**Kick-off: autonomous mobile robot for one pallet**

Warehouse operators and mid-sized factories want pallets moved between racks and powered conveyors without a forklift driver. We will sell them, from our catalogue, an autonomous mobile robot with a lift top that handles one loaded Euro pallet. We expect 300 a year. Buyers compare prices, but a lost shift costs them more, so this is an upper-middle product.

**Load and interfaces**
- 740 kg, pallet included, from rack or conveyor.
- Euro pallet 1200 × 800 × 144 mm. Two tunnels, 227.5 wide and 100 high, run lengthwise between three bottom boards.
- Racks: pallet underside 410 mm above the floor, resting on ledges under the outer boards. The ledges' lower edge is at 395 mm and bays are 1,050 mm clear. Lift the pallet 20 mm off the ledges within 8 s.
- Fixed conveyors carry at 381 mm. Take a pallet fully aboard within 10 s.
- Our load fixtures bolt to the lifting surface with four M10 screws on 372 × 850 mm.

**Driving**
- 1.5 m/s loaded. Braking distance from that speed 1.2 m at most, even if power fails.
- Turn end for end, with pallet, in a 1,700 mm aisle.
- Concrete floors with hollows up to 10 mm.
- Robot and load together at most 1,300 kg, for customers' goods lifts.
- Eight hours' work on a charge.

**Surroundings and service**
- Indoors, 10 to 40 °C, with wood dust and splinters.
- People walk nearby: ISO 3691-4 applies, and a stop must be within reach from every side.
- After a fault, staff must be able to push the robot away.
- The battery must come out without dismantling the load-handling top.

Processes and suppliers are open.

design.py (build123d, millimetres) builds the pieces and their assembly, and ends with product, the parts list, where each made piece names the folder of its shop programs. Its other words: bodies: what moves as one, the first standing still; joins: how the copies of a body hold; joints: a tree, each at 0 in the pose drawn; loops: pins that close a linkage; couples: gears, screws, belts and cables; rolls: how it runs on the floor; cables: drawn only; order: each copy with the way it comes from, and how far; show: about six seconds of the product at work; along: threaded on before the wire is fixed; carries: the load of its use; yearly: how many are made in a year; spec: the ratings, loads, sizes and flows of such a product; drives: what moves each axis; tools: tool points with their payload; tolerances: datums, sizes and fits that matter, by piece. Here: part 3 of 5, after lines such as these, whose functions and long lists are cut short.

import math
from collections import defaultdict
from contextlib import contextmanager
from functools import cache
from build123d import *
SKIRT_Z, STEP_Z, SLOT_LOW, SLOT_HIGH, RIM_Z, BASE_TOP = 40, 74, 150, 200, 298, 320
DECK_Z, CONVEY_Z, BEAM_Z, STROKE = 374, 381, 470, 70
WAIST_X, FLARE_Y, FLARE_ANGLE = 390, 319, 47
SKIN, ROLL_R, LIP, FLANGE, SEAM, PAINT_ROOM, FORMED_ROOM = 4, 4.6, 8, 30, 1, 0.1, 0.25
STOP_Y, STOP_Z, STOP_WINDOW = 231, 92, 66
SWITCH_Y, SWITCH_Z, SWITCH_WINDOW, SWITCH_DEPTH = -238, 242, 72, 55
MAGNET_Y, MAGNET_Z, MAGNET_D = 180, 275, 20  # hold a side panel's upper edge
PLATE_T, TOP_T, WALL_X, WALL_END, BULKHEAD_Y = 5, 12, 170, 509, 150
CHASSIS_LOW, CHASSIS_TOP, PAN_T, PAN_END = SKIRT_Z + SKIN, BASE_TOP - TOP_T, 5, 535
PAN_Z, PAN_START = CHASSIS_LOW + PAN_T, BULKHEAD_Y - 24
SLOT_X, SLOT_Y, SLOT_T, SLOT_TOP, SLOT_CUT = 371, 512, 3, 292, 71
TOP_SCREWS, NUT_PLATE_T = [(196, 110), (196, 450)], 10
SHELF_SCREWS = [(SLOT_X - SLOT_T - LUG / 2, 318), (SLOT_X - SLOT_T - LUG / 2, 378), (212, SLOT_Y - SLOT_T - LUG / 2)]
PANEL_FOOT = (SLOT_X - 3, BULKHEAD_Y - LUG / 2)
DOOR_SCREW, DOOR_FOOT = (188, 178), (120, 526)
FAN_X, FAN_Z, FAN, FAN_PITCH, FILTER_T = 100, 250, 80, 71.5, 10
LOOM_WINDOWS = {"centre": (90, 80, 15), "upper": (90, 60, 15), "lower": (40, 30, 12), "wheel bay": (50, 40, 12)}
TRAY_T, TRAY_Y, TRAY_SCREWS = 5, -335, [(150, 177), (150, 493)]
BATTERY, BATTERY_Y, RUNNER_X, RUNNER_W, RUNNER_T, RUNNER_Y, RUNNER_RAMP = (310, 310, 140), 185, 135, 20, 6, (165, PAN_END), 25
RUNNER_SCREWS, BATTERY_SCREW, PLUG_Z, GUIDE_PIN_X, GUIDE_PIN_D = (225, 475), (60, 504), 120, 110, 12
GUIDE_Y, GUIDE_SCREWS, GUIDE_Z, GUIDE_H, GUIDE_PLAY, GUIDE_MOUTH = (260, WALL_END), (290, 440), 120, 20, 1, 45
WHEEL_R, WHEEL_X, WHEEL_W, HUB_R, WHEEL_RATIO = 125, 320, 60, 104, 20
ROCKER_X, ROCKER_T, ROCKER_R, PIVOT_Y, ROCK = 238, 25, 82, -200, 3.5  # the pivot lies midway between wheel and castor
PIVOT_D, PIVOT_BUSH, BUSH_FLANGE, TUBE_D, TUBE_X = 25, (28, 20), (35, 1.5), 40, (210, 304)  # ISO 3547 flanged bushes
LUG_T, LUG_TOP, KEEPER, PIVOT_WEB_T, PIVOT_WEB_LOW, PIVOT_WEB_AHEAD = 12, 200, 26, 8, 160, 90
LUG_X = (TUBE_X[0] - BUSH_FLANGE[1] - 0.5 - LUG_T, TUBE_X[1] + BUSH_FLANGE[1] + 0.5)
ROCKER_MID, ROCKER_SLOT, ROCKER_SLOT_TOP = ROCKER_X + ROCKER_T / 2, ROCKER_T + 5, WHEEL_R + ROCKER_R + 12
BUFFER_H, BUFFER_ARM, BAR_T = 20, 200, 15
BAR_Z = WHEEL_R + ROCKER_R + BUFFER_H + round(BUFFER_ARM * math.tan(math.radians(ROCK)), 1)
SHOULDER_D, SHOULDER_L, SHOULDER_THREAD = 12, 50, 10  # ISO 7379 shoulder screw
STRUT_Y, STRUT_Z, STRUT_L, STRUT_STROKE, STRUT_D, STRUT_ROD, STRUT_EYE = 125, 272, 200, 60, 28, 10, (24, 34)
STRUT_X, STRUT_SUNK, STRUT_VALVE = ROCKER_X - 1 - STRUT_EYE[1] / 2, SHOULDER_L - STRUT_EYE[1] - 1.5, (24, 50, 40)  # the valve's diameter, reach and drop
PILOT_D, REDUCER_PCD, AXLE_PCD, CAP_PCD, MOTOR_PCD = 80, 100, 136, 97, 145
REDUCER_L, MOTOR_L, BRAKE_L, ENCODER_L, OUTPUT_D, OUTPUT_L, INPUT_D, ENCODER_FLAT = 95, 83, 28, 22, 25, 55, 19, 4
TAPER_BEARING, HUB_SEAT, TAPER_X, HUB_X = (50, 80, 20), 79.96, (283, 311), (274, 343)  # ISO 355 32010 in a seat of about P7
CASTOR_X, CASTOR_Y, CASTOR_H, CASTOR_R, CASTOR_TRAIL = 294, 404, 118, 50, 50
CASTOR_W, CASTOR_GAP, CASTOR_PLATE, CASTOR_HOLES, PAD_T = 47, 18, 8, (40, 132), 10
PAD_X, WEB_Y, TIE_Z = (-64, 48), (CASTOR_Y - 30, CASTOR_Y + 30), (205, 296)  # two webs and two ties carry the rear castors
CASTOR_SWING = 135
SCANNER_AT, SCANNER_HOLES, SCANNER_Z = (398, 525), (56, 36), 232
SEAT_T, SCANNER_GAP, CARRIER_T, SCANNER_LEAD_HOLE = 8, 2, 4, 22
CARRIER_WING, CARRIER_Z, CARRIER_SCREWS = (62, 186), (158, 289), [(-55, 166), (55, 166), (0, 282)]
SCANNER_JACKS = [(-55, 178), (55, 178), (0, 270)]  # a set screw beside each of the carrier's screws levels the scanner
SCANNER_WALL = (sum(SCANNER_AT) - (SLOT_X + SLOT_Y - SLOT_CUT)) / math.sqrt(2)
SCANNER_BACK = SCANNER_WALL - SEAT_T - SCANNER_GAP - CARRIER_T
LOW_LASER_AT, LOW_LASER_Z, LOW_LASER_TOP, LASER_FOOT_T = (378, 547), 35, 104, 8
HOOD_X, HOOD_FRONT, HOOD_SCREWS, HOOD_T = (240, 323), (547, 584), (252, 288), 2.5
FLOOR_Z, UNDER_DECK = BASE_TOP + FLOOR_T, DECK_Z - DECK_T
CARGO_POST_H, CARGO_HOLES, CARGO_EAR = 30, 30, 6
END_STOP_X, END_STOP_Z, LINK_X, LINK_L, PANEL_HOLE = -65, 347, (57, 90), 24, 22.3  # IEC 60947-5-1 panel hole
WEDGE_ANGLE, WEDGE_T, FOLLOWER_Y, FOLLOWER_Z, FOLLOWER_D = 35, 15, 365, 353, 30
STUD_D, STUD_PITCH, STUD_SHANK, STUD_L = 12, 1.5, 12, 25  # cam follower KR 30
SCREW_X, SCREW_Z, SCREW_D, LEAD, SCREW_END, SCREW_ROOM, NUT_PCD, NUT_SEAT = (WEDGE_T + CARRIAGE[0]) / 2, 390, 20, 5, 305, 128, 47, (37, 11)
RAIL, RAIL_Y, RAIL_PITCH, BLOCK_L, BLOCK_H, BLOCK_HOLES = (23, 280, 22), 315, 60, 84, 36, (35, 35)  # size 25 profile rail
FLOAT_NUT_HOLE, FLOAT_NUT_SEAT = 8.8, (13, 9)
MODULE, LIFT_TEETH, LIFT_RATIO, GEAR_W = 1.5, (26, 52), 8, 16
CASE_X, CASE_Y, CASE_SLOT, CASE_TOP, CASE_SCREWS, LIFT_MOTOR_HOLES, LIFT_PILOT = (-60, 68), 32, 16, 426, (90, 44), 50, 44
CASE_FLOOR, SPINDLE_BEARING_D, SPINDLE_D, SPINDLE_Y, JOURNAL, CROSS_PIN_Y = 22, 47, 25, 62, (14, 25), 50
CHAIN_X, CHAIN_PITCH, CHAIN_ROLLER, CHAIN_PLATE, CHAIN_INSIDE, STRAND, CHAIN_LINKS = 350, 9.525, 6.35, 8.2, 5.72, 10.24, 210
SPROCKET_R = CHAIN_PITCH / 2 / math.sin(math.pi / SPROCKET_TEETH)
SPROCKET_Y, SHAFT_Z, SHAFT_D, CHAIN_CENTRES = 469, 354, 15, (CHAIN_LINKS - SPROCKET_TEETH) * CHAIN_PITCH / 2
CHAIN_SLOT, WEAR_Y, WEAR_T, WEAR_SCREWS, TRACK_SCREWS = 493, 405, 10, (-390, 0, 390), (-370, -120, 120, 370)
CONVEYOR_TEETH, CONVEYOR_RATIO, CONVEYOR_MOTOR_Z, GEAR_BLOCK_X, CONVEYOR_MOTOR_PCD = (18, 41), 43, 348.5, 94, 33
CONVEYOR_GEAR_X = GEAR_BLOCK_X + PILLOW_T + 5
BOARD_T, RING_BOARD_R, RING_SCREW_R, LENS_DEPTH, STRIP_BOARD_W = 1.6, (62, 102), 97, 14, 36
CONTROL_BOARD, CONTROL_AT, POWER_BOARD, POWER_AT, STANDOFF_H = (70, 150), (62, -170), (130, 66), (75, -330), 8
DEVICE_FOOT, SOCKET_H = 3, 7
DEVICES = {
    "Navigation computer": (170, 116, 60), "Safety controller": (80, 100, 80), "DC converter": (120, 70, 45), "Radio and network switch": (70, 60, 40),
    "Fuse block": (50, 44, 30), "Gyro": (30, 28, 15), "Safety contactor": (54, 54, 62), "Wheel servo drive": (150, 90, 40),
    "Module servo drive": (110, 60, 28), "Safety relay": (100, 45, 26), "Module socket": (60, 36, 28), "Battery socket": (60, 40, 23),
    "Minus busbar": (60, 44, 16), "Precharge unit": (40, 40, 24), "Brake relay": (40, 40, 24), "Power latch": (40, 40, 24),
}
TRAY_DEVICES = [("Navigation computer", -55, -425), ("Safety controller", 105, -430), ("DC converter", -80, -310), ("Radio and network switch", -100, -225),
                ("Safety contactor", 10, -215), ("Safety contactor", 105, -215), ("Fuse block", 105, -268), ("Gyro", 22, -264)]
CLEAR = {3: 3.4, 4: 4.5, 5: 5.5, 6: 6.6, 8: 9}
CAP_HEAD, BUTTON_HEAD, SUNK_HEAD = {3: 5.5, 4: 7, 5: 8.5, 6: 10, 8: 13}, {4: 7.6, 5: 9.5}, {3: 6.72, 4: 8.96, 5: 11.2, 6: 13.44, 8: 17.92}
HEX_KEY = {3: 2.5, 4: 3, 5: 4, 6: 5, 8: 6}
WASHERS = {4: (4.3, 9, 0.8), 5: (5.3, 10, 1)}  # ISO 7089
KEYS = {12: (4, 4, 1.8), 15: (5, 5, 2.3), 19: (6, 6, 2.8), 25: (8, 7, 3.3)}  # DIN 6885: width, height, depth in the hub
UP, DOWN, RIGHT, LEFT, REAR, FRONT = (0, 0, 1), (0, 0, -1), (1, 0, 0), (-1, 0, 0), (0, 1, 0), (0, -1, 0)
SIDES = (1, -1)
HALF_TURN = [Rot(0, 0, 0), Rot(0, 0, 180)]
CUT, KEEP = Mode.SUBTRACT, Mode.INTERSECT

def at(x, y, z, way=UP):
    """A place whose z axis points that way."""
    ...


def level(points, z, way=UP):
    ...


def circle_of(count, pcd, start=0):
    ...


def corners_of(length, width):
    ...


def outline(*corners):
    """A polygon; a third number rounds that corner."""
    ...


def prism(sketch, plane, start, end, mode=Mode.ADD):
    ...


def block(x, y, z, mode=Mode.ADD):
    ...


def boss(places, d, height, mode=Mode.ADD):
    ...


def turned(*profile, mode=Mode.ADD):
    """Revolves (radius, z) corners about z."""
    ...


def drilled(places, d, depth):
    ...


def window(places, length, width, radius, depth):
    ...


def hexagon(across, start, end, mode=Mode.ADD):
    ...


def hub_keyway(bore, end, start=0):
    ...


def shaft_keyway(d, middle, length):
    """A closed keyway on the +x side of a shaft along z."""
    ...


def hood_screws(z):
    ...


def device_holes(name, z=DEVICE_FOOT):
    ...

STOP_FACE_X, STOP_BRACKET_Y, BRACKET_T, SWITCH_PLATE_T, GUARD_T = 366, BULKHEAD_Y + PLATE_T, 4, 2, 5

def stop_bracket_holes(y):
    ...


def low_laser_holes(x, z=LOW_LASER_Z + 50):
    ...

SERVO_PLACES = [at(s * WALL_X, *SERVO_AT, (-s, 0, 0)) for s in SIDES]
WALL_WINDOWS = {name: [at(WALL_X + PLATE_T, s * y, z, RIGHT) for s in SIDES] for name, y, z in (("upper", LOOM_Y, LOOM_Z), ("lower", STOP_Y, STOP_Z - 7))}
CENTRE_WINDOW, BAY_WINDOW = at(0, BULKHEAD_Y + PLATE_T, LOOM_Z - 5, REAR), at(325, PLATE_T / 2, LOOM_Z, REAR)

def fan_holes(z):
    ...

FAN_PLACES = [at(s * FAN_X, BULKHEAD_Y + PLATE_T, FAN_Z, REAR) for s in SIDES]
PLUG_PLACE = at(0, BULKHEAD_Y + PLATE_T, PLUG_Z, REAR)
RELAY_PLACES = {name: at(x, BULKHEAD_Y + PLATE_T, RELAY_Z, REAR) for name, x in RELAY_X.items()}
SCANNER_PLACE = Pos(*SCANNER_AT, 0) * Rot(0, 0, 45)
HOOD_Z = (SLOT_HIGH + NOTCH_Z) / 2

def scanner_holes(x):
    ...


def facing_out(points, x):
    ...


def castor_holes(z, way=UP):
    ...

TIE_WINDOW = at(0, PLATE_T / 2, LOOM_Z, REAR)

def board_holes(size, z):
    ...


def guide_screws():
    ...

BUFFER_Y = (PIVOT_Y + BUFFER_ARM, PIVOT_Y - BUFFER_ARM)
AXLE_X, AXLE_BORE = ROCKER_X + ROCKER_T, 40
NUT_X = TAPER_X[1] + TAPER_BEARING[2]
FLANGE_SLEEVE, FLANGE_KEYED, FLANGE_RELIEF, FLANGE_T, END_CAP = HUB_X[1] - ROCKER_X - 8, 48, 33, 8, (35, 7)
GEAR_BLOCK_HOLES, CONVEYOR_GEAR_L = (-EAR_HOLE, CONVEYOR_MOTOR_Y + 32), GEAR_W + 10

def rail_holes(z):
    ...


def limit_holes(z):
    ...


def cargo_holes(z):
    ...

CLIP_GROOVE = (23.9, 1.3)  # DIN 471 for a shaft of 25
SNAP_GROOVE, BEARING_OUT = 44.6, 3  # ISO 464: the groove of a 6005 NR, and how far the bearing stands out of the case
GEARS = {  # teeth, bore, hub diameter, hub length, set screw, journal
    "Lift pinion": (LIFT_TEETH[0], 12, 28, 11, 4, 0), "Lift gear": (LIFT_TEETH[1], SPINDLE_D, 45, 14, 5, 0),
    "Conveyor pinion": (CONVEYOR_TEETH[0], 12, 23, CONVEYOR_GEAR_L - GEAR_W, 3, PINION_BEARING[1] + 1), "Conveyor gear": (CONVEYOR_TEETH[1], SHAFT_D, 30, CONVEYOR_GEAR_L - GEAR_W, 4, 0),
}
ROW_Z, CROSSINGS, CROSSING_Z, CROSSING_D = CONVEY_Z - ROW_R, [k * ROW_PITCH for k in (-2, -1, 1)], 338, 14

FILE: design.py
# ======================================================================== Bought parts

@cache
def make_screw(kind, d, length):
    r, tip = d / 2, min(0.12 * d, 0.6)
    shank = [(0, -length), (r - tip, -length), (r, tip - length)]
    with BuildPart() as screw:
        if kind == "Cap":
            top, key = d, HEX_KEY[d]
            turned(*shank, (r, 0), (CAP_HEAD[d] / 2, 0), (CAP_HEAD[d] / 2, 0.9 * d), (0.45 * CAP_HEAD[d], d), (0, d))
        elif kind == "Button":
            top, key = 0.55 * d, HEX_KEY[d - 1]
            turned(*shank, (r, 0), (BUTTON_HEAD[d] / 2, 0), (BUTTON_HEAD[d] / 2, 0.15 * d), (0.7 * d, 0.42 * d), (0.42 * d, top), (0, top))
        elif kind == "Countersunk":
            top, key = 0, {4: 2.5, 5: 3, 6: 4, 8: 5}[d]
            turned(*shank, (r, r - SUNK_HEAD[d] / 2), (SUNK_HEAD[d] / 2, 0), (0, 0))
        elif kind == "Set":
            top, key = 0, d / 2
            turned(*shank, (r, 0), (0, 0))
        else:
            top, key = 2.4, 2
            turned((0, -length), (0.3, -length), (r, 2.3 - length), (r, 0), (2.75, 0), (2.75, 1.3), (1.8, top), (0, top))
        hexagon(key, top - 0.4 * d, top, CUT)
    return screw.part


@cache
def make_ring(bore, outside, length):
    """Bushes, washers, spring pins, seals and the rings of bearings, without slots, lips or rolling elements."""
    with BuildPart() as ring:
        boss([Location()], outside, length)
        drilled([at(0, 0, length)], bore, length)
    return ring.part


@cache
def make_dowel(d, length):
    with BuildPart() as dowel:
        turned((0, 0), (0.4 * d, 0), (d / 2, d / 10), (d / 2, length - d / 10), (0.4 * d, length), (0, length))
    return dowel.part


@cache
def make_key(shaft, length):
    """As it lies in the +x side of a shaft along z."""
    width, height, depth = KEYS[shaft]
    with BuildPart() as key:
        with BuildSketch(Plane.YZ.offset(shaft / 2 + depth - 0.2)):
            SlotOverall(length, width, rotation=90)
        extrude(amount=-height)
    return key.part


@cache
def make_standoff(d, height, stud):
    with BuildPart() as standoff:
        hexagon(2 * d if d > 3 else 5.5, 0, height)
        boss([at(0, 0, -stud)], d, stud)
        drilled([at(0, 0, height)], d, min(10, height - 2))
    return standoff.part


@cache
def make_device(name):
    """A boxed unit on a foot with two screw holes; it has two keyed socket strips on top, and cooling ribs if it is long."""
    length, width, height = DEVICES[name]
    with BuildPart() as device:
        block((-length / 2 - 12, length / 2 + 12), (-width / 2, width / 2), (0, DEVICE_FOOT))
        if name == "Safety contactor":
            boss([Location()], width - 1, height)
        else:
            block((-length / 2, length / 2), (-width / 2, width / 2), (0, height))
        for x in range(-30, 31, 10) if length >= 110 else ():
            block((x - 3, x + 3), (-width / 2, width / 2), (height - 8, height), CUT)
        for x in (-socket_x(name), socket_x(name)):
            block((x - 5, x + 5), (8 - width / 2, width / 2 - 8), (height, height + SOCKET_H))
            block((x - 5, x - 3), (width / 2 - 10, width / 2 - 8), (height, height + SOCKET_H), CUT)
        drilled(device_holes(name), CLEAR[4], DEVICE_FOOT)
    return device.part


def socket_x(name):
    return DEVICES[name][0] / 2 - (14 if DEVICES[name][0] > 40 else 7)


@cache
def make_battery():
    """z = 0 is the floor pan; two pins guide it onto its socket and hold its front, and the tab at its rear end is screwed down."""
    width, length, height = BATTERY
    with BuildPart() as battery:
        block((-width / 2, width / 2), (BATTERY_Y, BATTERY_Y + length), (RUNNER_T, RUNNER_T + height))
        fillet(battery.edges().filter_by(Axis.Y), 8)
        chamfer(battery.edges().group_by(Axis.Y)[0], 3)
        block((-80, 80), (BATTERY_Y + length - 10, BATTERY_SCREW[1] + 7), (0, RUNNER_T))
        boss([at(s * GUIDE_PIN_X, BATTERY_Y, PLUG_Z - PAN_Z, FRONT) for s in SIDES], GUIDE_PIN_D, BATTERY_Y - BULKHEAD_Y + 15)
        chamfer(battery.edges().group_by(Axis.Y)[0], 3)
        window([at(0, BATTERY_Y + length, 100, REAR)], 130, 30, 12, 25)
        drilled([at(s * BATTERY_SCREW[0], BATTERY_SCREW[1], RUNNER_T) for s in SIDES], CLEAR[5], RUNNER_T)
    return battery.part


@cache
def make_fan():
    with BuildPart() as fan:
        block((-FAN / 2, FAN / 2), (-FAN / 2, FAN / 2), (0, 25))
        drilled([at(0, 0, 25)], FAN - 4, 25)
        boss([Location()], 32, 25)
        with PolarLocations(26, 7):
            with Locations(Pos(0, 0, 12) * Rot(35, 0, 0)):
                Box(25, 18, 1.5)
        drilled(fan_holes(25), CLEAR[4], 25)
    return fan.part


@cache
def make_fan_filter():
    """A cassette under the fan; its mat is not drawn."""
    with BuildPart() as cassette:
        block((-FAN / 2, FAN / 2), (-FAN / 2, FAN / 2), (0, FILTER_T))
        drilled([at(0, 0, FILTER_T)], FAN - 4, FILTER_T)
        for x in (-20, 0, 20):
            block((x - 1, x + 1), (-FAN / 2, FAN / 2), (0, 2))
        drilled(fan_holes(FILTER_T), CLEAR[4], FILTER_T)
    return cassette.part


@cache
def make_safety_scanner():
    """It hangs head down; +x points out of the corner."""
    with BuildPart() as scanner:
        low, back = SLOT_LOW + 3, -SCANNER_BACK
        turned((0, low), (58, low), (58, low + 2), (50, low + 2), (50, 174, 40), (33, SLOT_HIGH - 4), (50, SLOT_HIGH - 4), (50, 262), (0, 262))
        block((back, 0), (-42, 42), (SLOT_HIGH + 5, 262))
        block((back, -46), (-42, 42), (low + 2, 262))
        drilled(scanner_holes(back), 5, 10)
    return scanner.part


@cache
def make_low_laser():
    with BuildPart() as laser:
        low = LOW_LASER_Z + LASER_FOOT_T + 1
        block((-25, 25), (-25, 25), (low + 24, LOW_LASER_TOP))
        turned((0, low), (20, low), (23, low + 24), (0, low + 24))
        drilled(low_laser_holes(-25), 4, 8)
    return laser.part


@cache
def make_antenna():
    """A stub antenna on its bulkhead socket."""
    with BuildPart() as antenna:
        turned((0, -10), (6, -10), (6, 0), (8, 0), (8, 4), (5, 6), (5, 30, 3), (0, 30))
    return antenna.part


@cache
def make_stop_button(head, reach):
    """z = 0 is the panel's face."""
    with BuildPart() as button:
        turned((0, -42), (10, -42), (10, -20), (11, -20), (11, 0), (14.5, 0), (14.5, 9), (12, 10), (12, reach - 14), (head / 2, reach - 13), (head / 2, reach - 1, 3), (0, reach))
    return button.part


@cache
def make_panel_nut(bore):
    with BuildPart() as nut:
        hexagon(bore + 5, 0, 5)
        drilled([at(0, 0, 5)], bore, 5)
    return nut.part


@cache
def make_main_switch():
    """The contact block behind the wall, with its threaded neck and key; z = 0 is the face of the yellow plate."""
    back = -SLOT_T - SWITCH_PLATE_T
    with BuildPart() as switch:
        block((-30, 30), (-30, 30), (-SWITCH_DEPTH, back))
        boss([at(0, 0, back)], 22, 8 - back)
        block((-1.5, 1.5), (0, 12.8), (back, back + 2.5))
    return switch.part


@cache
def make_main_switch_handle():
    """The red rotary handle; its collar screws onto the neck. Collar and grip are drawn as one."""
    with BuildPart() as handle:
        turned((11, 0), (33, 0), (33, 22, 2), (28, 22), (28, 10), (0, 10), (0, 9), (11, 9))
        with Locations(Pos(0, 0, 21) * Rot(0, 0, 15)):
            Box(62, 13, 22)
    return handle.part


@cache
def make_push_button():
    """z = 0 is the panel's face."""
    with BuildPart() as button:
        turned((0, -42), (10, -42), (10, -20), (11, -20), (11, 0), (15, 0), (15, 11), (12, 13), (12, 20, 2), (0, 20))
    return button.part

@cache
def make_guarded_button():
    """Its collar stands above the button, so that nothing leans on it; z = 0 is the panel's face."""
    with BuildPart() as button:
        turned((0, -42), (10, -42), (10, -20), (11, -20), (11, 0), (15, 0), (15, 20), (12.5, 20), (12.5, 13), (0, 13))
    return button.part


@cache
def make_sounder():
    """z = 0 is the panel's face."""
    with BuildPart() as sounder:
        turned((0, -42), (10, -42), (10, -20), (11, -20), (11, 0), (15, 0), (15, 11), (13, 13), (0, 13))
        drilled(level([(0, 0), *circle_of(6, 14)], 13), 3, 4)
    return sounder.part


@cache
def make_switch_plate():
    with BuildPart() as plate:
        block((-40, 40), (-37, 40), (0, SWITCH_PLATE_T))
        drilled([at(0, 0, SWITCH_PLATE_T)], PANEL_HOLE, SWITCH_PLATE_T)
    return plate.part


@cache
def make_link_sensor():
    """Optical link to a fixed conveyor; z = 0 is the panel's face."""
    with BuildPart() as sensor:
        turned((0, -LINK_L), (11, -LINK_L), (11, 0), (14, 0), (14, 1), (9, 2.2), (0, 2.6))
    return sensor.part


@cache
def make_cargo_sensor():
    """It looks up through the deck; z = 0 is the top of its posts."""
    with BuildPart() as sensor:
        block((-20, 20), (-7, 7), (0, CARGO_EAR))
        block((-10, 10), (-7, 7), (0, 13))
        boss([Location()], 12, DECK_Z - FLOOR_Z - CARGO_POST_H - 0.5)
        drilled(cargo_holes(CARGO_EAR), CLEAR[3], CARGO_EAR)
    return sensor.part


@cache
def make_limit_switch():
    with BuildPart() as switch:
        block((-7, 7), (-15, 15), (0, 20))
        drilled(limit_holes(20), CLEAR[3], 20)
    return switch.part


@cache
def make_blanking_plug():
    with BuildPart() as plug:
        turned((0, -15), (5, -15), (5, 0), (9.5, 0), (9.5, 0.8), (0, 0.8))
        hexagon(4, -3, 1, CUT)
    return plug.part


@cache
def make_rocker_buffer():
    with BuildPart() as buffer:
        turned((0, -8), (3, -8), (3, 0), (12.5, 0), (12.5, BUFFER_H, 4), (0, BUFFER_H))
    return buffer.part


def strut_eye(z):
    place = at(-STRUT_EYE[1] / 2, 0, z, RIGHT)
    boss([place], *STRUT_EYE)
    boss([place], SHOULDER_D + 0.02, STRUT_EYE[1], CUT)


STRUT_BODY, STRUT_PISTON = STRUT_L - STRUT_STROKE / 2 - 20, (20, 90, 100)  # the piston's diameter, and its faces under the upper eye


@cache
def make_rocker_strut():
    """The cylinder, with its lock valve towards the front; its origin is the upper eye, and it stands at half stroke."""
    (d, top, bottom), (valve, reach, drop) = STRUT_PISTON, STRUT_VALVE
    with BuildPart() as strut:
        turned((0, -8), (8, -8), (STRUT_D / 2, -20), (STRUT_D / 2, -STRUT_BODY, 2), (0, -STRUT_BODY))
        strut_eye(0)
        boss([at(0, 0, -drop, FRONT)], valve, reach)
        drilled([at(0, 0, STRUT_STROKE / 2 - top)], d + 0.06, STRUT_STROKE + bottom - top)
        drilled([at(0, 0, -top)], STRUT_ROD + 0.06, STRUT_BODY)
    return strut.part


@cache
def make_rocker_strut_rod():
    d, top, bottom = STRUT_PISTON
    with BuildPart() as rod:
        turned((0, -top), (d / 2, -top), (d / 2, -bottom), (STRUT_ROD / 2, -bottom), (STRUT_ROD / 2, 8 - STRUT_L), (0, 8 - STRUT_L))
        strut_eye(-STRUT_L)
    return rod.part


@cache
def make_castor_plate():
    """Origin on the floor under the swivel axis."""
    low = CASTOR_H - CASTOR_PLATE
    with BuildPart() as plate:
        prism(outline((-48, -78, 12), (48, -78, 12), (48, 78, 12), (-48, 78, 12)), Plane.XY, low, CASTOR_H)
        drilled(castor_holes(CASTOR_H), CLEAR[8], CASTOR_PLATE)
        drilled([at(0, 0, CASTOR_H)], 40, CASTOR_PLATE)
        drilled([at(0, 0, CASTOR_H)], 60, 3)
    return plate.part


@cache
def make_castor_fork():
    """The swivel with one leg between the wheels, which trail towards -x."""
    low, half = CASTOR_H - CASTOR_PLATE, CASTOR_GAP / 2 - 0.2
    with BuildPart() as fork:
        turned((0, 102), (45, 102), (45, low), (19.95, low), (19.95, CASTOR_H - 2.95), (29, CASTOR_H - 2.95), (29, CASTOR_H - 0.5), (0, CASTOR_H - 0.5))
        prism(outline((-42, 103), (-CASTOR_TRAIL - 28, CASTOR_R - 16, 12), (-CASTOR_TRAIL + 12, CASTOR_R - 22, 12), (36, 103)), Plane.XZ, -half, half)
        boss([at(-CASTOR_TRAIL, -CASTOR_GAP / 2 - CASTOR_W + 5, CASTOR_R, REAR)], 19.95, CASTOR_GAP + 2 * CASTOR_W - 10)
        boss([at(-CASTOR_TRAIL, s * (CASTOR_GAP / 2 + CASTOR_W - 5.9), CASTOR_R, (0, s, 0)) for s in SIDES], 30, 4)
    return fork.part


@cache
def make_castor_wheel():
    with BuildPart() as wheel:
        turned((10, 0), (CASTOR_R, 0, 4), (CASTOR_R, CASTOR_W, 4), (36, CASTOR_W), (33, CASTOR_W - 6), (10, CASTOR_W - 6))
    return wheel.part


@cache
def make_pivot_bush():
    """z = 0 is under its flange; its seam is drawn closed."""
    bore, (d, length), (flange, t) = PIVOT_D / 2 + 0.01, PIVOT_BUSH, BUSH_FLANGE
    with BuildPart() as bush:
        turned((bore, -length), (d / 2 - 0.4, -length), (d / 2, 1 - length), (d / 2, 0), (flange / 2, 0), (flange / 2, t), (bore + 1, t), (bore, t - 1))
    return bush.part


OUTPUT_KEY, INPUT_KEY, BRAKE_KEY = (30, 40), (17, 20), (-MOTOR_L - BRAKE_L / 2, 20)


@cache
def make_wheel_reducer():
    """z = 0 is its mounting face."""
    with BuildPart() as reducer:
        turned((22, -REDUCER_L), (57.5, -REDUCER_L), (57.5, 0), (PILOT_D / 2 - 0.015, 0), (PILOT_D / 2 - 0.015, 5), (17.5, 5), (17.5, -20), (40, -20), (40, -60), (22, -60))
        block((-62, 62), (-62, 62), (-REDUCER_L, 15 - REDUCER_L))
        drilled([at(0, 0, -REDUCER_L, DOWN)], 44, 16)
        drilled([at(0, 0, -REDUCER_L, DOWN)], 95, 4)
        drilled(level(circle_of(4, REDUCER_PCD, 45), 0), 8, 17)
        drilled(level(circle_of(4, MOTOR_PCD, 45), -REDUCER_L, DOWN), 6, 15)
    return reducer.part


@cache
def make_wheel_reducer_output():
    """Planet carrier and keyed shaft."""
    with BuildPart() as output:
        turned((0, -59.9), (39.9, -59.9), (39.9, -20.1), (17.45, -20.1), (17.45, 6), (OUTPUT_D / 2, 6), (OUTPUT_D / 2, OUTPUT_L - 1), (OUTPUT_D / 2 - 1, OUTPUT_L), (0, OUTPUT_L))
        drilled([at(0, 0, -60, DOWN)], 16, 20)
        shaft_keyway(OUTPUT_D, *OUTPUT_KEY)
    return output.part


@cache
def make_wheel_reducer_input():
    """Sun pinion with the keyed hub for the motor's shaft."""
    with BuildPart() as sun:
        turned((INPUT_D / 2, 5 - REDUCER_L), (21.95, 5 - REDUCER_L), (21.95, -60), (7.9, -60), (7.9, -41), (0, -41), (0, 30 - REDUCER_L), (INPUT_D / 2, 30 - REDUCER_L))
        block((0, INPUT_D / 2 + KEYS[INPUT_D][2]), (-3, 3), (-REDUCER_L, 30 - REDUCER_L), CUT)
    return sun.part


def tail_holes(z):
    return level(circle_of(3, 76, 90), z, DOWN)


@cache
def make_wheel_motor():
    """z = 0 is its mounting face."""
    with BuildPart() as motor:
        block((-62, 62), (-62, 62), (-10, 0))
        boss([at(0, 0, -MOTOR_L)], 120, MOTOR_L)
        boss([Location()], 94.97, 3)
        block((-18, 18), (55, 72), (-60, -25))  # power socket
        drilled([at(0, 0, 3)], 20, MOTOR_L + 3)
        drilled([at(0, 0, -20)], 72, 42)
        drilled(level(circle_of(4, MOTOR_PCD, 45), 0), CLEAR[6], 10)
        drilled(tail_holes(-MOTOR_L), 5, 10)
    return motor.part


@cache
def make_wheel_motor_rotor():
    """Keyed at both ends, for reducer and brake, with a flat for the encoder."""
    r, brake, tail = INPUT_D / 2, -MOTOR_L - BRAKE_L + 2, -MOTOR_L - BRAKE_L - ENCODER_L + 5
    with BuildPart() as rotor:
        turned((0, tail), (5, tail), (5, brake), (r, brake), (r, -MOTOR_L - 2), (9.97, -MOTOR_L - 2), (9.97, -61.9), (35.3, -61.9), (35.3, -20.1), (9.97, -20.1), (9.97, 5), (r, 5), (r, 29), (0, 29))
        shaft_keyway(INPUT_D, *INPUT_KEY)
        shaft_keyway(INPUT_D, *BRAKE_KEY)
        block((ENCODER_FLAT, 5), (-5, 5), (tail, brake - 1), CUT)
    return rotor.part


@cache
def make_wheel_brake():
    """Spring-applied; z = 0 is the motor's tail."""
    with BuildPart() as brake:
        turned((16.5, 0), (45, 0), (45, -7), (43, -7), (43, -11), (45, -11), (45, -BRAKE_L), (16.5, -BRAKE_L), (16.5, -11.1), (33.5, -11.1), (33.5, -6.9), (16.5, -6.9))
        drilled(tail_holes(-BRAKE_L), CLEAR[5], BRAKE_L)
        drilled(level([(24, 0), (-24, 0)], -BRAKE_L, DOWN), 3, 8)
    return brake.part


@cache
def make_wheel_brake_disc():
    """The brake's friction disc on its keyed hub."""
    with BuildPart() as disc:
        turned((INPUT_D / 2, -2), (16, -2), (16, -7), (33, -7), (33, -11), (16, -11), (16, 2 - BRAKE_L), (INPUT_D / 2, 2 - BRAKE_L))
        hub_keyway(INPUT_D, 0, -BRAKE_L)
    return disc.part


@cache
def make_wheel_encoder():
    """z = 0 is the brake's tail."""
    with BuildPart() as encoder:
        turned((7.03, 0), (29, 0), (29, -2), (19, -2), (19, -ENCODER_L), (0, -ENCODER_L), (0, 4 - ENCODER_L), (7.03, 4 - ENCODER_L))
        drilled(level([(24, 0), (-24, 0)], 0), CLEAR[3], 2)
    return encoder.part


@cache
def make_wheel_encoder_hub():
    """Its bore has a flat, so that it cannot slip."""
    with BuildPart() as hub:
        turned((5, 0), (7, 0), (7, 5 - ENCODER_L), (5, 5 - ENCODER_L))
        block((ENCODER_FLAT, 5.5), (-3.5, 3.5), (5 - ENCODER_L, 0))
    return hub.part


@cache
def make_hub_end_cap():
    """Shuts the keyway, which would let dust in to the wheel's bearings."""
    r, height = END_CAP[0] / 2, END_CAP[1]
    with BuildPart() as cap:
        turned((r - 1.5, 0), (r, 0), (r, height), (0, height), (0, height - 1.5), (r - 1.5, height - 1.5))
    return cap.part


@cache
def make_lock_nut():
    """DIN 981 KM 10."""
    with BuildPart() as nut:
        turned((25, 0), (30, 0), (35, 3), (35, 11), (25, 11))
        with PolarLocations(35, 4):
            Box(5, 6, 30, mode=CUT)
    return nut.part


@cache
def make_profile_rail():
    _, length, height = RAIL
    with BuildPart() as rail:
        prism(rail_section(0), Plane.XZ, -length / 2, length / 2)
        drilled(rail_holes(0), 6, 12)
    return rail.part


def rail_section(play):
    half, top = RAIL[0] / 2 + play, RAIL[2] + play
    right = [(half, 0), (half, 7), (half - 3, 10), (half - 3, 13), (half, 16), (half, top)]
    return outline(*right, *[(-x, z) for x, z in right[::-1]])


@cache
def make_rail_block():
    with BuildPart() as slider:
        block((-24, 24), (-BLOCK_L / 2, BLOCK_L / 2), (5.5, BLOCK_H))
        prism(rail_section(0.03), Plane.XZ, -60, 60, CUT)
        drilled(level(corners_of(*BLOCK_HOLES), BLOCK_H), 6, 8)
    return slider.part


@cache
def make_ball_screw():
    """z = 0 is the middle of the beam."""
    r, end = JOURNAL[0] / 2 - 0.01, SPINDLE_Y - JOURNAL[1]
    with BuildPart() as screw:
        turned((0, end), (r - 0.5, end), (r, end + 0.5), (r, SPINDLE_Y), (SCREW_D / 2, SPINDLE_Y), (SCREW_D / 2, SCREW_END - 1), (SCREW_D / 2 - 1, SCREW_END), (0, SCREW_END))
        drilled([at(r, 0, CROSS_PIN_Y, RIGHT)], 5, 2 * r)
    return screw.part


@cache
def make_ball_nut():
    """z = 0 is the face that bears on the carriage."""
    bore = SCREW_D / 2 + 0.03
    with BuildPart() as nut:
        turned((bore, -10), (18, -10), (18, 0), (29, 0), (29, 10), (18, 10), (18, 41), (bore, 41))
        block((-22, 22), (-27, 27), (-10, 41), KEEP)
        drilled(level(circle_of(4, NUT_PCD, 45), 10), CLEAR[6], 10)
    return nut.part


@cache
def make_circlip():
    with BuildPart() as clip:
        boss([at(-0.8, 0, 0)], 30, 1.2)
        boss(level([(14, 3.3), (14, -3.3)], 0), 5.6, 1.2)
        drilled([at(0, 0, 1.2)], CLIP_GROOVE[0], 1.2)
        drilled(level([(14.4, 3.4), (14.4, -3.4)], 1.2), 2, 1.2)
        block((0, 20), (-1, 1), (0, 1.2), CUT)
    return clip.part


@cache
def make_grommet(wall):
    """z = 0 is the face of the wall that it is pushed into."""
    r = CROSSING_D / 2
    with BuildPart() as grommet:
        turned((5, 1.5), (r + 2, 1.5), (r + 2, 0), (r, 0), (r, -wall), (r + 0.8, -wall), (r - 0.5, -wall - 1.5), (5, -wall - 1.5))
    return grommet.part


@cache
def make_edge_trim(name):
    """Channel strip round a window that cables pass; z = 0 is the plate's face. Its butt joint is drawn closed."""
    length, width, radius = LOOM_WINDOWS[name]
    with BuildPart() as trim:
        with BuildSketch() as rim:
            RectangleRounded(length + 4, width + 4, radius + 2)
        for z in (0, -PLATE_T - 1):
            prism(rim.sketch, Plane.XY, z, z + 1)
        with BuildSketch() as web:
            RectangleRounded(length, width, radius)
        prism(web.sketch, Plane.XY, -PLATE_T, 0)
        window([at(0, 0, 1)], length - 2, width - 2, radius - 1, PLATE_T + 2)
    return trim.part


@cache
def make_cable_clip():
    """Keeps the leads under a shelf out of the castor's sweep; z = 0 is its sticky face."""
    with BuildPart() as clip:
        block((-10, 10), (-13.5, 13.5), (0, 13))
        block((-10, 10), (-12, 12), (1.5, 11.5), CUT)
        block((-10, 10), (-1, 1), (10, 13), CUT)
    return clip.part


@cache
def make_return_strip():
    """The chain's return run slides on it."""
    with BuildPart() as strip:
        block((-16, 16), (-WEAR_Y, WEAR_Y), (0, 0.8))
    return strip.part


@cache
def make_clinch_nut():
    with BuildPart() as nut:
        turned((2, -0.9), (2.7, -0.9), (2.7, 0), (3.95, 0), (3.95, 2), (2, 2))
    return nut.part


@cache
def make_floating_nut():
    """Its thread floats 0.4 each way in the clinched retainer; both are drawn as one, simplified. z = 0 is the retainer's seat."""
    with BuildPart() as nut:
        turned((3, -1.4), (FLOAT_NUT_HOLE / 2, -1.4), (FLOAT_NUT_HOLE / 2, 0), (5.7, 0), (5.7, 2.5), (4.5, 2.5), (4.5, 5.3), (3, 5.3))
    return nut.part


@cache
def make_insert(d):
    with BuildPart() as insert:
        turned((d / 2, -8), (d / 2 + 0.5, -8), (d / 2 + 0.5, 0), (d / 2, 0))
    return insert.part


@cache
def make_pot_magnet():
    with BuildPart() as magnet:
        boss([Location()], MAGNET_D, WAIST_X - SKIN - SLOT_X)
    return magnet.part


@cache
def make_snap_ring_bearing_inner():
    with BuildPart() as ring:
        turned((SPINDLE_D / 2, BEARING_OUT - 12), (16.02, BEARING_OUT - 12), (16.02, BEARING_OUT), (SPINDLE_D / 2, BEARING_OUT))
    return ring.part


@cache
def make_snap_ring_bearing():
    """Outer ring of a 6005 NR: the snap ring bears on the gear case at z = 0."""
    with BuildPart() as ring:
        r, groove = SPINDLE_BEARING_D / 2, SNAP_GROOVE / 2
        turned((16.05, BEARING_OUT - 12), (r, BEARING_OUT - 12), (r, 0), (groove, 0), (groove, 1.15), (r, 1.15), (r, BEARING_OUT), (16.05, BEARING_OUT))
    return ring.part


@cache
def make_bearing_snap_ring():
    """DIN 5417 SP 47."""
    with BuildPart() as ring:
        add(make_ring(SNAP_GROOVE, 52.6, 1.12))
        block((0, 30), (-2, 2), (0, 2), CUT)
    return ring.part


@cache
def make_follower_stud():
    """z = 0 is the face of the leg."""
    with BuildPart() as stud:
        turned((0, -STUD_L), (STUD_D / 2, -STUD_L), (STUD_D / 2, 0), (11, 0), (11, 2), (8, 2), (8, 14), (11, 14), (11, 16), (0, 16))
        hexagon(6, 10, 16, CUT)
    return stud.part


@cache
def make_follower_roller():
    with BuildPart() as roller:
        turned((11.1, 1.5), (FOLLOWER_D / 2, 1.5, 0.6), (FOLLOWER_D / 2, 15.5, 0.6), (11.1, 15.5), (11.1, 13.95), (8.02, 13.95), (8.02, 2.05), (11.1, 2.05))
    return roller.part


def gearmotor_shaft(d, length, key):
    with BuildPart() as shaft:
        turned((0, 30), (d / 2 + 3, 30), (d / 2 + 3, 20), (d / 2, 20), (d / 2, 0.5 - length), (d / 2 - 0.5, -length), (0, -length))
        shaft_keyway(d, key / 2 + 2 - length, key)
    return shaft.part


def shaft_room(d):
    turned((0, 30.05), (d / 2 + 3.05, 30.05), (d / 2 + 3.05, 19.95), (d / 2 + 0.03, 19.95), (d / 2 + 0.03, -10), (0, -10), mode=CUT)


LIFT_SHAFT, CONVEYOR_SHAFT = (12, CASE_Y + 1, 22), (12, CONVEYOR_GEAR_X - GEAR_BLOCK_X + CONVEYOR_GEAR_L, 22)


@cache
def make_lift_gearmotor():
    """Planetary stage, motor, brake and encoder in a row; z = 0 is its mounting face."""
    with BuildPart() as motor:
        turned((0, -4), (LIFT_PILOT / 2 - 0.02, -4), (LIFT_PILOT / 2 - 0.02, 0), (30, 0), (30, 55), (28, 55), (28, 60), (30, 60), (30, 140), (27, 140), (27, 172), (20, 172), (20, 192), (0, 192))
        block((-31, 31), (-31, 31), (0, 8))
        drilled(level(corners_of(LIFT_MOTOR_HOLES, LIFT_MOTOR_HOLES), 8), CLEAR[5], 8)
        shaft_room(LIFT_SHAFT[0])
    return motor.part


@cache
def make_lift_gearmotor_shaft():
    return gearmotor_shaft(*LIFT_SHAFT)


@cache
def make_conveyor_gearmotor():
    with BuildPart() as motor:
        turned((0, -3), (12.49, -3), (12.49, 0), (21, 0), (21, 72), (19.5, 72), (19.5, 76), (21, 76), (21, 180), (19, 180), (19, 215), (0, 215))
        drilled(level(circle_of(4, CONVEYOR_MOTOR_PCD, 45), 0, DOWN), 4, 9)
        shaft_room(CONVEYOR_SHAFT[0])
    return motor.part


@cache
def make_conveyor_gearmotor_shaft():
    return gearmotor_shaft(*CONVEYOR_SHAFT)


@cache
def make_shoulder_screw():
    """ISO 7379; z = 0 is the end of its shoulder."""
    with BuildPart() as screw:
        thread, r = SHOULDER_THREAD / 2, SHOULDER_D / 2 - 0.02
        turned((0, -16), (thread, -16), (thread, 0), (r, 0), (r, SHOULDER_L), (9, SHOULDER_L), (9, SHOULDER_L + 9), (0, SHOULDER_L + 9))
        hexagon(6, SHOULDER_L + 4, SHOULDER_L + 9, CUT)
    return screw.part


@cache
def make_chain():
    """A closed loop about the two sprockets' axes; its link plates are drawn as four waisted bands."""
    half, pins = CHAIN_PLATE / 2, [k * CHAIN_PITCH for k in range(-46, 47)]
    with BuildPart() as chain:
        with BuildSketch(Plane.YZ) as band:
            SlotCenterToCenter(CHAIN_CENTRES, 2 * (SPROCKET_R + half))
            SlotCenterToCenter(CHAIN_CENTRES, 2 * (SPROCKET_R - half), mode=CUT)
            with Locations(*[(y + CHAIN_PITCH / 2, SPROCKET_R + half + 1.6) for y in [k * CHAIN_PITCH for k in range(-49, 49)]]):
                Circle(3.6, mode=CUT)
        for s in SIDES:
            for near, far in ((CHAIN_INSIDE / 2, STRAND - CHAIN_INSIDE / 2), (STRAND + CHAIN_INSIDE / 2, STRAND + 5.8)):
                prism(band.sketch_local, Plane.YZ, min(s * near, s * far), max(s * near, s * far))
        boss([at(-STRAND - 4, y, z, RIGHT) for y in pins for z in (SPROCKET_R, -SPROCKET_R) if z > 0 or round(y / CHAIN_PITCH) % 2], CHAIN_ROLLER, 2 * STRAND + 8)
    return chain.part


# ======================================================================== Places, in the order of assembly

PLACES, BODIES, JOINS, STEPS = defaultdict(list), defaultdict(list, frame=[]), [], [[]]
JOINTS, LOOPS, COUPLES, DRIVES, TOOLS, WHEELS = [], [], [], [], [], []
SCREW_STANDARDS, SCREWS = {"Cap": "ISO4762", "Button": "ISO7380", "Countersunk": "ISO10642", "Set": "ISO4026"}, {}
SIDE_NAMES = {1: "right", -1: "left"}


def point(place, local=(0, 0, 0)):
    return [round(v, 3) + 0 for v in (place * Pos(*local)).position]


def way_of(place, local=UP):
    return [round(v, 5) + 0 for v in (place * Pos(*local)).position - place.position]


def copy_of(piece, place, on="frame"):
    PLACES[piece].append(place)
    BODIES[on].append(f"{piece}-{len(PLACES[piece])}")
    return BODIES[on][-1]


def put(copies, way=UP, travel=400):
    """One step of the order; a list of moves in place of a way is a path."""
    move = {"path": way} if isinstance(way[0], list) else {"from": list(way), "travel": travel}
    STEPS[-1].append({"put": list(copies), **(move if STEPS[-1] else {})})
    return copies


def fit(piece, place, way=UP, travel=400, on="frame", **joins):
    """Puts one copy in; joins are given by their kind, as weld=[copies]."""
    name, = put([copy_of(piece, place, on)], way, travel)
    JOINS.extend([name, other, kind] for kind, others in joins.items() for other in others)
    return name


def fasten(kind, d, length, places, on="frame", locked=True, washer=False, path=None):
    """The robot shakes: cap screws, set screws and countersunk screws from M6 up are bought with a locking patch, except in ABS."""
    locked &= kind in ("Cap", "Set") or kind == "Countersunk" and d >= 6
    if washer:
        put([copy_of(f"Washer M{d}", place, on) for place in places], way_of(places[0]), 10)
        places = [place * Pos(0, 0, WASHERS[d][2]) for place in places]
    piece = "Tapping screw 2.9x9.5" if kind == "Tapping" else f"{kind} screw M{d}x{length}" + ", thread lock" * locked
    SCREWS[piece] = "TAPPING 2.9x9.5" if kind == "Tapping" else f"{SCREW_STANDARDS[kind]} M{d}x{length}"
    by_way = defaultdict(list)
    for place in places:
        by_way[tuple(way_of(place))].append(copy_of(piece, place, on))
    for way, copies in by_way.items():
        put(copies, path or way, length + 8)


@contextmanager
def group(name, way=UP, travel=400):
    """What is built aside, and then goes in as one."""
    STEPS.append([])
    yield
    steps = STEPS.pop()
    STEPS[-1].append({"group": name, "steps": steps})
    first = all("group" in step for step in STEPS[-1])
    put([f"@{name}"], way, travel)
    if first:
        STEPS[-1][-1] = {"put": [f"@{name}"]}


def on_each(place, places):
    return [place * p for p in places]


def hinge(name, on, place, **more):
    JOINTS.append({"name": name, "type": "hinge", "on": on, "moves": name, "at": point(place), "axis": way_of(place), **more})


def fit_device(name, place, length=8, washer=False):
    copy = fit(name, place, way_of(place), 60)
    fasten("Cap", 4, length, on_each(place, device_holes(name)), washer=washer)
    return copy


def fit_board(name, size, place):
    put([copy_of("Board standoff", p) for p in on_each(place, board_holes(size, 0))], UP, 20)
    fit(name, place * Pos(0, 0, STANDOFF_H), UP, 40)
    fasten("Cap", 3, 6, on_each(place, board_holes(size, STANDOFF_H + BOARD_T)))


def fit_panel_part(piece, place, thickness, nut="Panel nut", travel=70):
    copy = fit(piece, place, way_of(place), travel)
    fit(nut, place * at(0, 0, -thickness, DOWN), way_of(place, DOWN), 45)
    return copy


def fit_bearing(name, place, way, travel, inner, outer):
    """inner and outer: the body of each ring, and its seat if it is fast there: an inner ring by retaining compound, an outer ring by a press fit."""
    rings = put([copy_of(f"{name} inner ring", place, inner[0]), copy_of(f"{name} outer ring", place, outer[0])], way, travel)
    JOINS.extend([ring, seat, kind] for ring, (_, seat), kind in zip(rings, (inner, outer), ("glue", "press")) if seat)
    return rings


def fit_set_screw(place, d, length, shaft, z, on):
    """It bears on the key."""
    fasten("Set", d, length, [place * at(shaft / 2 + KEYS[shaft][2] - 0.2 + length, 0, z, RIGHT)], on)


def fit_gear(name, place, way, travel, on):
    _, bore, _, hub_l, d, _ = GEARS[name]
    gear = fit(name, place, way, travel, on)
    return gear, lambda: fit_set_screw(place, d, 5, bore, GEAR_W + hub_l / 2, on)


# Each corner: its signs, the turn that places its covers, and the flip that places what is the same upside down
CORNERS = [((1, 1), HALF_TURN[0], Rot(0, 0, 0)), ((-1, -1), HALF_TURN[1], Rot(0, 0, 180)), ((1, -1), HALF_TURN[0], Rot(180, 0, 0)), ((-1, 1), HALF_TURN[1], Rot(0, 180, 0))]
BULKHEAD_MID = BULKHEAD_Y + PLATE_T / 2


def weld_chassis():
    walls = [fit("Main wall", HALF_TURN[0])]
    pans = [fit("Floor pan", turn, LEFT, weld=walls) for turn in HALF_TURN]
    centre = [fit("Centre bulkhead", turn, UP, weld=[walls[0], pan]) for turn, pan in zip(HALF_TURN, pans)]
    walls.append(fit("Main wall", HALF_TURN[1], LEFT, weld=pans + centre))
    bulkheads, corners = {}, {}
    for (sx, sy), turn, _ in CORNERS:
        bulkheads[sx, sy] = fit("Wheel bulkhead", Pos(0, sy * BULKHEAD_MID) * turn, (sx, 0, 0), weld=[walls[sx < 0]])
    bars = {s: fit("Stop bar", Pos(s * ROCKER_MID, 0, BAR_Z), FRONT, 400, weld=[bulkheads[s, 1], bulkheads[s, -1]]) for s in SIDES}
    for (sx, sy), turn, _ in CORNERS:
        wall = walls[sx < 0]
        corners[sx, sy] = fit("Scanner corner wall" if sx == sy else "Plain corner wall", turn, (sx, 0, 0), weld=[wall, bulkheads[sx, sy]] + [bars[sx]] * (sy < 0))
        if sx == sy:
            fit("Scanner seat", turn * SCANNER_PLACE, (sx, sy, 0), 50, weld=[corners[sx, sy]])
        for x, y in SHELF_SCREWS:
            fit("Cover lug", Pos(sx * x, sy * y, SLOT_LOW), DOWN, weld=[corners[sx, sy]])
        fit("Cover lug", Pos(sx * PANEL_FOOT[0], sy * PANEL_FOOT[1], CHASSIS_LOW), DOWN, weld=[bulkheads[sx, sy]])
        fit("Cover lug", at(sx * DOOR_SCREW[0], sy * (SLOT_Y - SLOT_T), DOOR_SCREW[1], (0, -sy, 0)), (0, -sy, 0), 30, weld=[corners[sx, sy]])
        for x, y in TOP_SCREWS:
            fit("Nut plate", Pos(sx * x, sy * y, CHASSIS_TOP - PLATE_T - NUT_PLATE_T), DOWN, weld=[wall])
    for s, turn in zip(SIDES, HALF_TURN):
        fit("Strut lug", at(s * ROCKER_X, STRUT_Y, STRUT_Z, (-s, 0, 0)), UP, 60, weld=[bars[s]])
        web = fit("Pivot web", Pos(0, PIVOT_Y - PIVOT_WEB_AHEAD - PIVOT_WEB_T / 2) * turn, DOWN, weld=[walls[s < 0], corners[s, -1], bars[s]])
        for x in LUG_X:
            fit("Pivot lug", Pos(s * (x + LUG_T / 2) - LUG_T / 2, PIVOT_Y, WHEEL_R), DOWN, weld=[web, bulkheads[s, -1]])
        webs = [fit("Castor web", Pos(0, y) * turn, [[0, CASTOR_Y - y, 0], [0, 0, -200]], weld=[walls[s < 0], corners[s, 1]]) for y in WEB_Y]
        fit("Castor pad", Pos(s * CASTOR_X, CASTOR_Y, CASTOR_H) * turn, DOWN, weld=webs)
    ties = [fit("Castor tie", Pos(0, y), UP, 120, weld=walls) for y in WEB_Y]
    # The chassis is coated before the trims go on.
    trim = lambda name, place, plate: fit(f"Edge trim {name}", place, way_of(place), 10, snap=[plate])
    for s, turn, wall, middle in zip(SIDES, HALF_TURN, walls, centre):
        trim("centre", turn * CENTRE_WINDOW, middle)
        trim("wheel bay", Pos(0, -BULKHEAD_MID) * turn * BAY_WINDOW, bulkheads[s, -1])
        for name, places in WALL_WINDOWS.items():
            for place in places:
                trim(name, turn * place, wall)
    for y, tie in zip(WEB_Y, ties):
        trim("wheel bay", Pos(0, y) * TIE_WINDOW, tie)
    return corners


def fit_corner_sensors(corners):
    for (sx, sy), turn, flip in CORNERS:
        place = Pos(0, 0, HOOD_Z) * flip
        if sy < 0:
            fit_panel_part("Antenna", place * at(sum(HOOD_SCREWS) / 2, SLOT_Y, 0, REAR), SLOT_T, "Antenna nut")
        with group(f"antenna hood {sx} {sy}", (0, sy, 0), 100):
            hood = fit("Antenna hood", place)
            for p in on_each(place, hood_screws(0)):
                fit("Insert M4", p, way_of(p), 15, press=[hood])  # melted in with a hot tool
        for p in on_each(place * Pos(0, -SLOT_T), hood_screws(0)):
            fasten("Cap", 4, 10, [p], locked=False)
        if sx == sy:
            place = turn * SCANNER_PLACE
            fit("Scanner grommet", place * at(-SCANNER_WALL, 0, SCANNER_Z, RIGHT), (sx, sy, 0), 20, snap=[corners[sx, sy]])
            with group(f"scanner {sx}", (sx, sy, 0), 150):
                fit("Scanner carrier", place)
                fit("Safety scanner", place, (sx, sy, 0), 50)
                fasten("Countersunk", 5, 12, on_each(place, scanner_holes(-SCANNER_BACK - CARRIER_T)))
                fasten("Set", 5, 8, on_each(place, facing_out(SCANNER_JACKS, SEAT_T - SCANNER_WALL + 8)))
            fasten("Cap", 5, 12, on_each(place, facing_out(CARRIER_SCREWS, -SCANNER_BACK)), washer=True)
    place = at(SLOT_X, SWITCH_Y, SWITCH_Z, RIGHT)
    fit("Switch plate", place, RIGHT, 50)
    fit("Main switch", place * Pos(0, 0, SWITCH_PLATE_T), LEFT, 20)
    fit("Main switch handle", place * Pos(0, 0, SWITCH_PLATE_T), RIGHT, 50)


def fit_castor(name, sx, sy, on):
    place, swivel, wheels = Pos(sx * CASTOR_X, sy * CASTOR_Y), f"{name} swivel", f"{name} wheels"
    fork = place * Rot(0, 0, CASTOR_SWING * ((sx, sy) == (-1, -1)) - 90)
    faces = [fork * at(-CASTOR_TRAIL, s * CASTOR_GAP / 2, CASTOR_R, (0, s, 0)) for s in SIDES]
    castor = put([copy_of("Castor plate", place, on), copy_of("Castor fork", fork, swivel), *[copy_of("Castor wheel", p, wheels) for p in faces]], DOWN, 200)
    ahead = Vector(*way_of(fork, RIGHT))
    screws = sorted(on_each(place, castor_holes(CASTOR_H - CASTOR_PLATE, DOWN)), key=lambda p: -p.position.dot(ahead))
    fasten("Cap", 8, 16, screws[:2], on)
    fasten("Cap", 8, 16, screws[2:], on)
    STEPS[-1][-1]["aside"] = {wheel: point(Pos(ahead * 2 * CASTOR_TRAIL)) for wheel in castor[2:]}  # for these two the castor is swung half round
    WHEELS.append([wheels, *castor[2:]])
    hinge(swivel, on, place * Pos(0, 0, CASTOR_H - CASTOR_PLATE))
    hinge(wheels, swivel, faces[0])

def fit_rocker(s):
    """Driving, the rocker is free, and its strut only adds to the wheel's load. Standing, the strut is locked, so that the frame rests on all four castors."""
    side = SIDE_NAMES[s]
    rocker, wheel, rotor, out, back = f"{side} rocker", f"{side} wheel", f"{side} wheel rotor", (s, 0, 0), (-s, 0, 0)
    axis = lambda x: at(s * x, 0, WHEEL_R, out)
    pivot = lambda x, way=out: at(s * x, PIVOT_Y, WHEEL_R, way)
    face, motor_face = axis(ROCKER_X), axis(ROCKER_X - REDUCER_L)
    strut, rod, eye = f"{side} strut", f"{side} strut rod", lambda x, z, way=back: at(s * x, STRUT_Y, z, way)
    with group(rocker, DOWN, 400):
        arm = fit("Rocker" if s > 0 else "Rocker mirrored", face, on=rocker)
        fit("Castor pad", Pos(s * CASTOR_X, -CASTOR_Y, CASTOR_H) * HALF_TURN[s < 0], DOWN, 100, rocker, weld=[arm])
        tube = fit("Pivot tube", pivot(AXLE_X), out, 70, rocker, weld=[arm])
        fit("Pivot bush", pivot(TUBE_X[1]), out, 30, rocker, press=[tube])
        fit("Pivot bush", pivot(TUBE_X[0], back), back, 30, rocker, press=[tube])
        _, output, sun = put([copy_of("Wheel reducer", face, rocker), copy_of("Wheel reducer output", face, wheel), copy_of("Wheel reducer input", face, rotor)], back, 130)
        fasten("Cap", 8, 30, on_each(face, level(circle_of(4, REDUCER_PCD, 45), ROCKER_T - 9)), rocker)
        fit("Key 8x7x40", face * Pos(0, 0, OUTPUT_KEY[0]), way_of(face, RIGHT), 20, wheel)
        fit("Wheel axle", axis(AXLE_X), out, 120, rocker)
        fasten("Cap", 8, 30, on_each(axis(AXLE_X), level(circle_of(6, AXLE_PCD), 10)), rocker)
        with group(f"{side} hub", out, 120):
            hub = fit("Wheel hub", axis(WHEEL_X), on=wheel)
            tyre = fit("Drive tyre", axis(WHEEL_X), out, 80, wheel, overmould=[hub])
            fit_bearing("Taper bearing", axis(TAPER_X[0]), back, 50, (rocker, None), (wheel, hub))
            fit("Lip seal", axis(HUB_X[0] + 0.5), back, 30, wheel, press=[hub])
        fit("Bearing spacer", axis(TAPER_X[0] + TAPER_BEARING[2]), out, 60, rocker)
        fit_bearing("Taper bearing", axis(TAPER_X[1]), out, 60, (rocker, None), (wheel, hub))
        fit("Lock nut", axis(NUT_X), out, 40, rocker)
        flange = fit("Drive flange", axis(HUB_X[1] - FLANGE_SLEEVE), out, FLANGE_SLEEVE + 10, wheel)
        fit("Hub end cap", axis(HUB_X[1] + FLANGE_T - END_CAP[1]), out, 15, wheel, press=[flange])
        fasten("Cap", 6, 16, on_each(axis(HUB_X[1]), level(circle_of(6, CAP_PCD), FLANGE_T)), wheel)
        with group(f"{side} wheel motor", back, 60):
            motor = put([copy_of("Wheel motor", motor_face, rocker), copy_of("Wheel motor rotor", motor_face, rotor)])
            put([copy_of("Key 6x6x20", motor_face * Pos(0, 0, z), rotor) for z, _ in (INPUT_KEY, BRAKE_KEY)], way_of(motor_face, RIGHT), 20)
        fasten("Cap", 6, 20, on_each(motor_face, level(circle_of(4, MOTOR_PCD, 45), -10, DOWN)), rocker)
        put([copy_of(piece, motor_face * Pos(0, 0, -MOTOR_L), on) for piece, on in (("Wheel brake", rocker), ("Wheel brake disc", rotor))], back, 60)
        fasten("Cap", 5, 35, on_each(motor_face, tail_holes(-MOTOR_L - BRAKE_L)), rocker)
        put([copy_of(piece, motor_face * Pos(0, 0, -MOTOR_L - BRAKE_L), on) for piece, on in (("Wheel encoder", rocker), ("Wheel encoder hub", rotor))], back, 30)
        fasten("Cap", 3, 8, on_each(motor_face, level([(24, 0), (-24, 0)], -MOTOR_L - BRAKE_L - 2, DOWN)), rocker)
        put([copy_of("Rocker buffer", Pos(s * ROCKER_MID, y, WHEEL_R + ROCKER_R), rocker) for y in BUFFER_Y], UP, 20)
        put([copy_of(piece, eye(STRUT_X, STRUT_Z, UP), on) for piece, on in (("Rocker strut", strut), ("Rocker strut rod", rod))], back, 60)
        fit("Shoulder screw", eye(ROCKER_X + STRUT_SUNK, STRUT_Z - STRUT_L), back, 70, rocker)
        fit_castor(f"front {side} castor", s, -1, rocker)
    head = LUG_X[1] + LUG_T
    fit("Pivot pin", pivot(head), out, head - LUG_X[0] + 10)
    fit("Pin keeper", Pos(0, KEEPER) * pivot(head), out, 20)
    fasten("Cap", 6, 16, [Pos(0, KEEPER) * pivot(head + 7)])
    fit("Shoulder screw", eye(ROCKER_X + STRUT_SUNK, STRUT_Z), back, 110)
    fit_castor(f"rear {side} castor", s, 1, "frame")
    hinge(rocker, "frame", pivot(ROCKER_MID, RIGHT), range=[-ROCK, ROCK], holds_by="load")  # a level floor holds it at 0
    hinge(strut, "frame", eye(STRUT_X, STRUT_Z, RIGHT))
    JOINTS.append({"name": rod, "type": "slide", "on": strut, "moves": rod, "at": point(eye(STRUT_X, STRUT_Z - STRUT_BODY)), "axis": UP})
    LOOPS.append({"between": [rod, rocker], "at": point(eye(STRUT_X, STRUT_Z - STRUT_L)), "axis": RIGHT})
    hinge(wheel, rocker, at(s * WHEEL_X, 0, WHEEL_R, RIGHT))
    hinge(rotor, rocker, at(s * (ROCKER_X - REDUCER_L), 0, WHEEL_R, RIGHT))
    COUPLES.append({"follows": rotor, "drive": wheel, "ratio": WHEEL_RATIO, "between": [sun, output], "unit": True})
    DRIVES.append({"joint": wheel, "by": motor, "rated": 60, "peak": 170, "speed": 825, "brake": True})
    WHEELS.append([wheel, tyre])


TRAY_PLACE = Pos(0, 0, PAN_Z + TRAY_T)


def fit_base_electrics():
    for (sx, sy), _, flip in CORNERS:
        place = Pos(0, 0, STOP_Z) * flip
        with group(f"stop button {sx} {sy}", (sx, 0, 0), 100):
            fit("Stop bracket", place)
            fit_panel_part("Side stop button", place * at(STOP_FACE_X, STOP_Y, 0, RIGHT), BRACKET_T)
        fasten("Button", 5, 10, on_each(place, stop_bracket_holes(STOP_BRACKET_Y + BRACKET_T)))
    for place in SERVO_PLACES:
        fit_device("Wheel servo drive", place)
    for place in on_each(HALF_TURN[1], FAN_PLACES):
        fit("Fan filter", place, FRONT, 30)
        fit("Fan", place * Pos(0, 0, FILTER_T), FRONT, 30)
        fasten("Cap", 4, 40, on_each(place, fan_holes(FILTER_T + 25)))
    for name, place in RELAY_PLACES.items():
        fit_device(name, HALF_TURN[1] * place)
    fit_device("Battery socket", PLUG_PLACE)
    fit_device("Minus busbar", at(0, -BULKHEAD_Y, PLUG_Z, REAR))
    with group("electronics tray", [[0, 0, 3], [0, -420, 0]]):
        fit("Electronics tray", Pos(0, 0, PAN_Z))
        for name, x, y in TRAY_DEVICES:
            fit_device(name, TRAY_PLACE * Pos(x, y), washer=True)
        fit_board("Power board", POWER_BOARD, TRAY_PLACE * Pos(*POWER_AT))
    fasten("Button", 5, 10, [TRAY_PLACE * at(s * x, -y, 0) for x, y in TRAY_SCREWS for s in SIDES])
    put([copy_of("Battery runner", Pos(s * RUNNER_X, 0, PAN_Z)) for s in SIDES], [[0, 0, 5], [0, 400, 0]])
    fasten("Countersunk", 5, 12, [at(s * RUNNER_X, y, PAN_Z + RUNNER_T) for s in SIDES for y in RUNNER_SCREWS])
    for s, place in zip(SIDES, (Pos(0, 0, GUIDE_Z), Pos(0, 0, GUIDE_Z) * Rot(0, 180, 0))):
        fit("Battery guide", place, (-s, 0, 0), 30)
        fasten("Countersunk", 5, 20, on_each(place, guide_screws()))
    fit("Battery", Pos(0, 0, PAN_Z), REAR, 400)
    fasten("Cap", 5, 12, [at(s * BATTERY_SCREW[0], BATTERY_SCREW[1], PAN_Z + RUNNER_T) for s in SIDES])


def fit_light(lens, board, place, screws, panel):
    copy = fit(lens, place, way_of(place, DOWN), 30, glue=[panel])
    fit(board, place * Pos(0, 0, -LENS_DEPTH - BOARD_T), way_of(place, DOWN), 30)
    fasten("Tapping", 2.9, 9.5, on_each(place, screws(-LENS_DEPTH - BOARD_T)))
    return copy
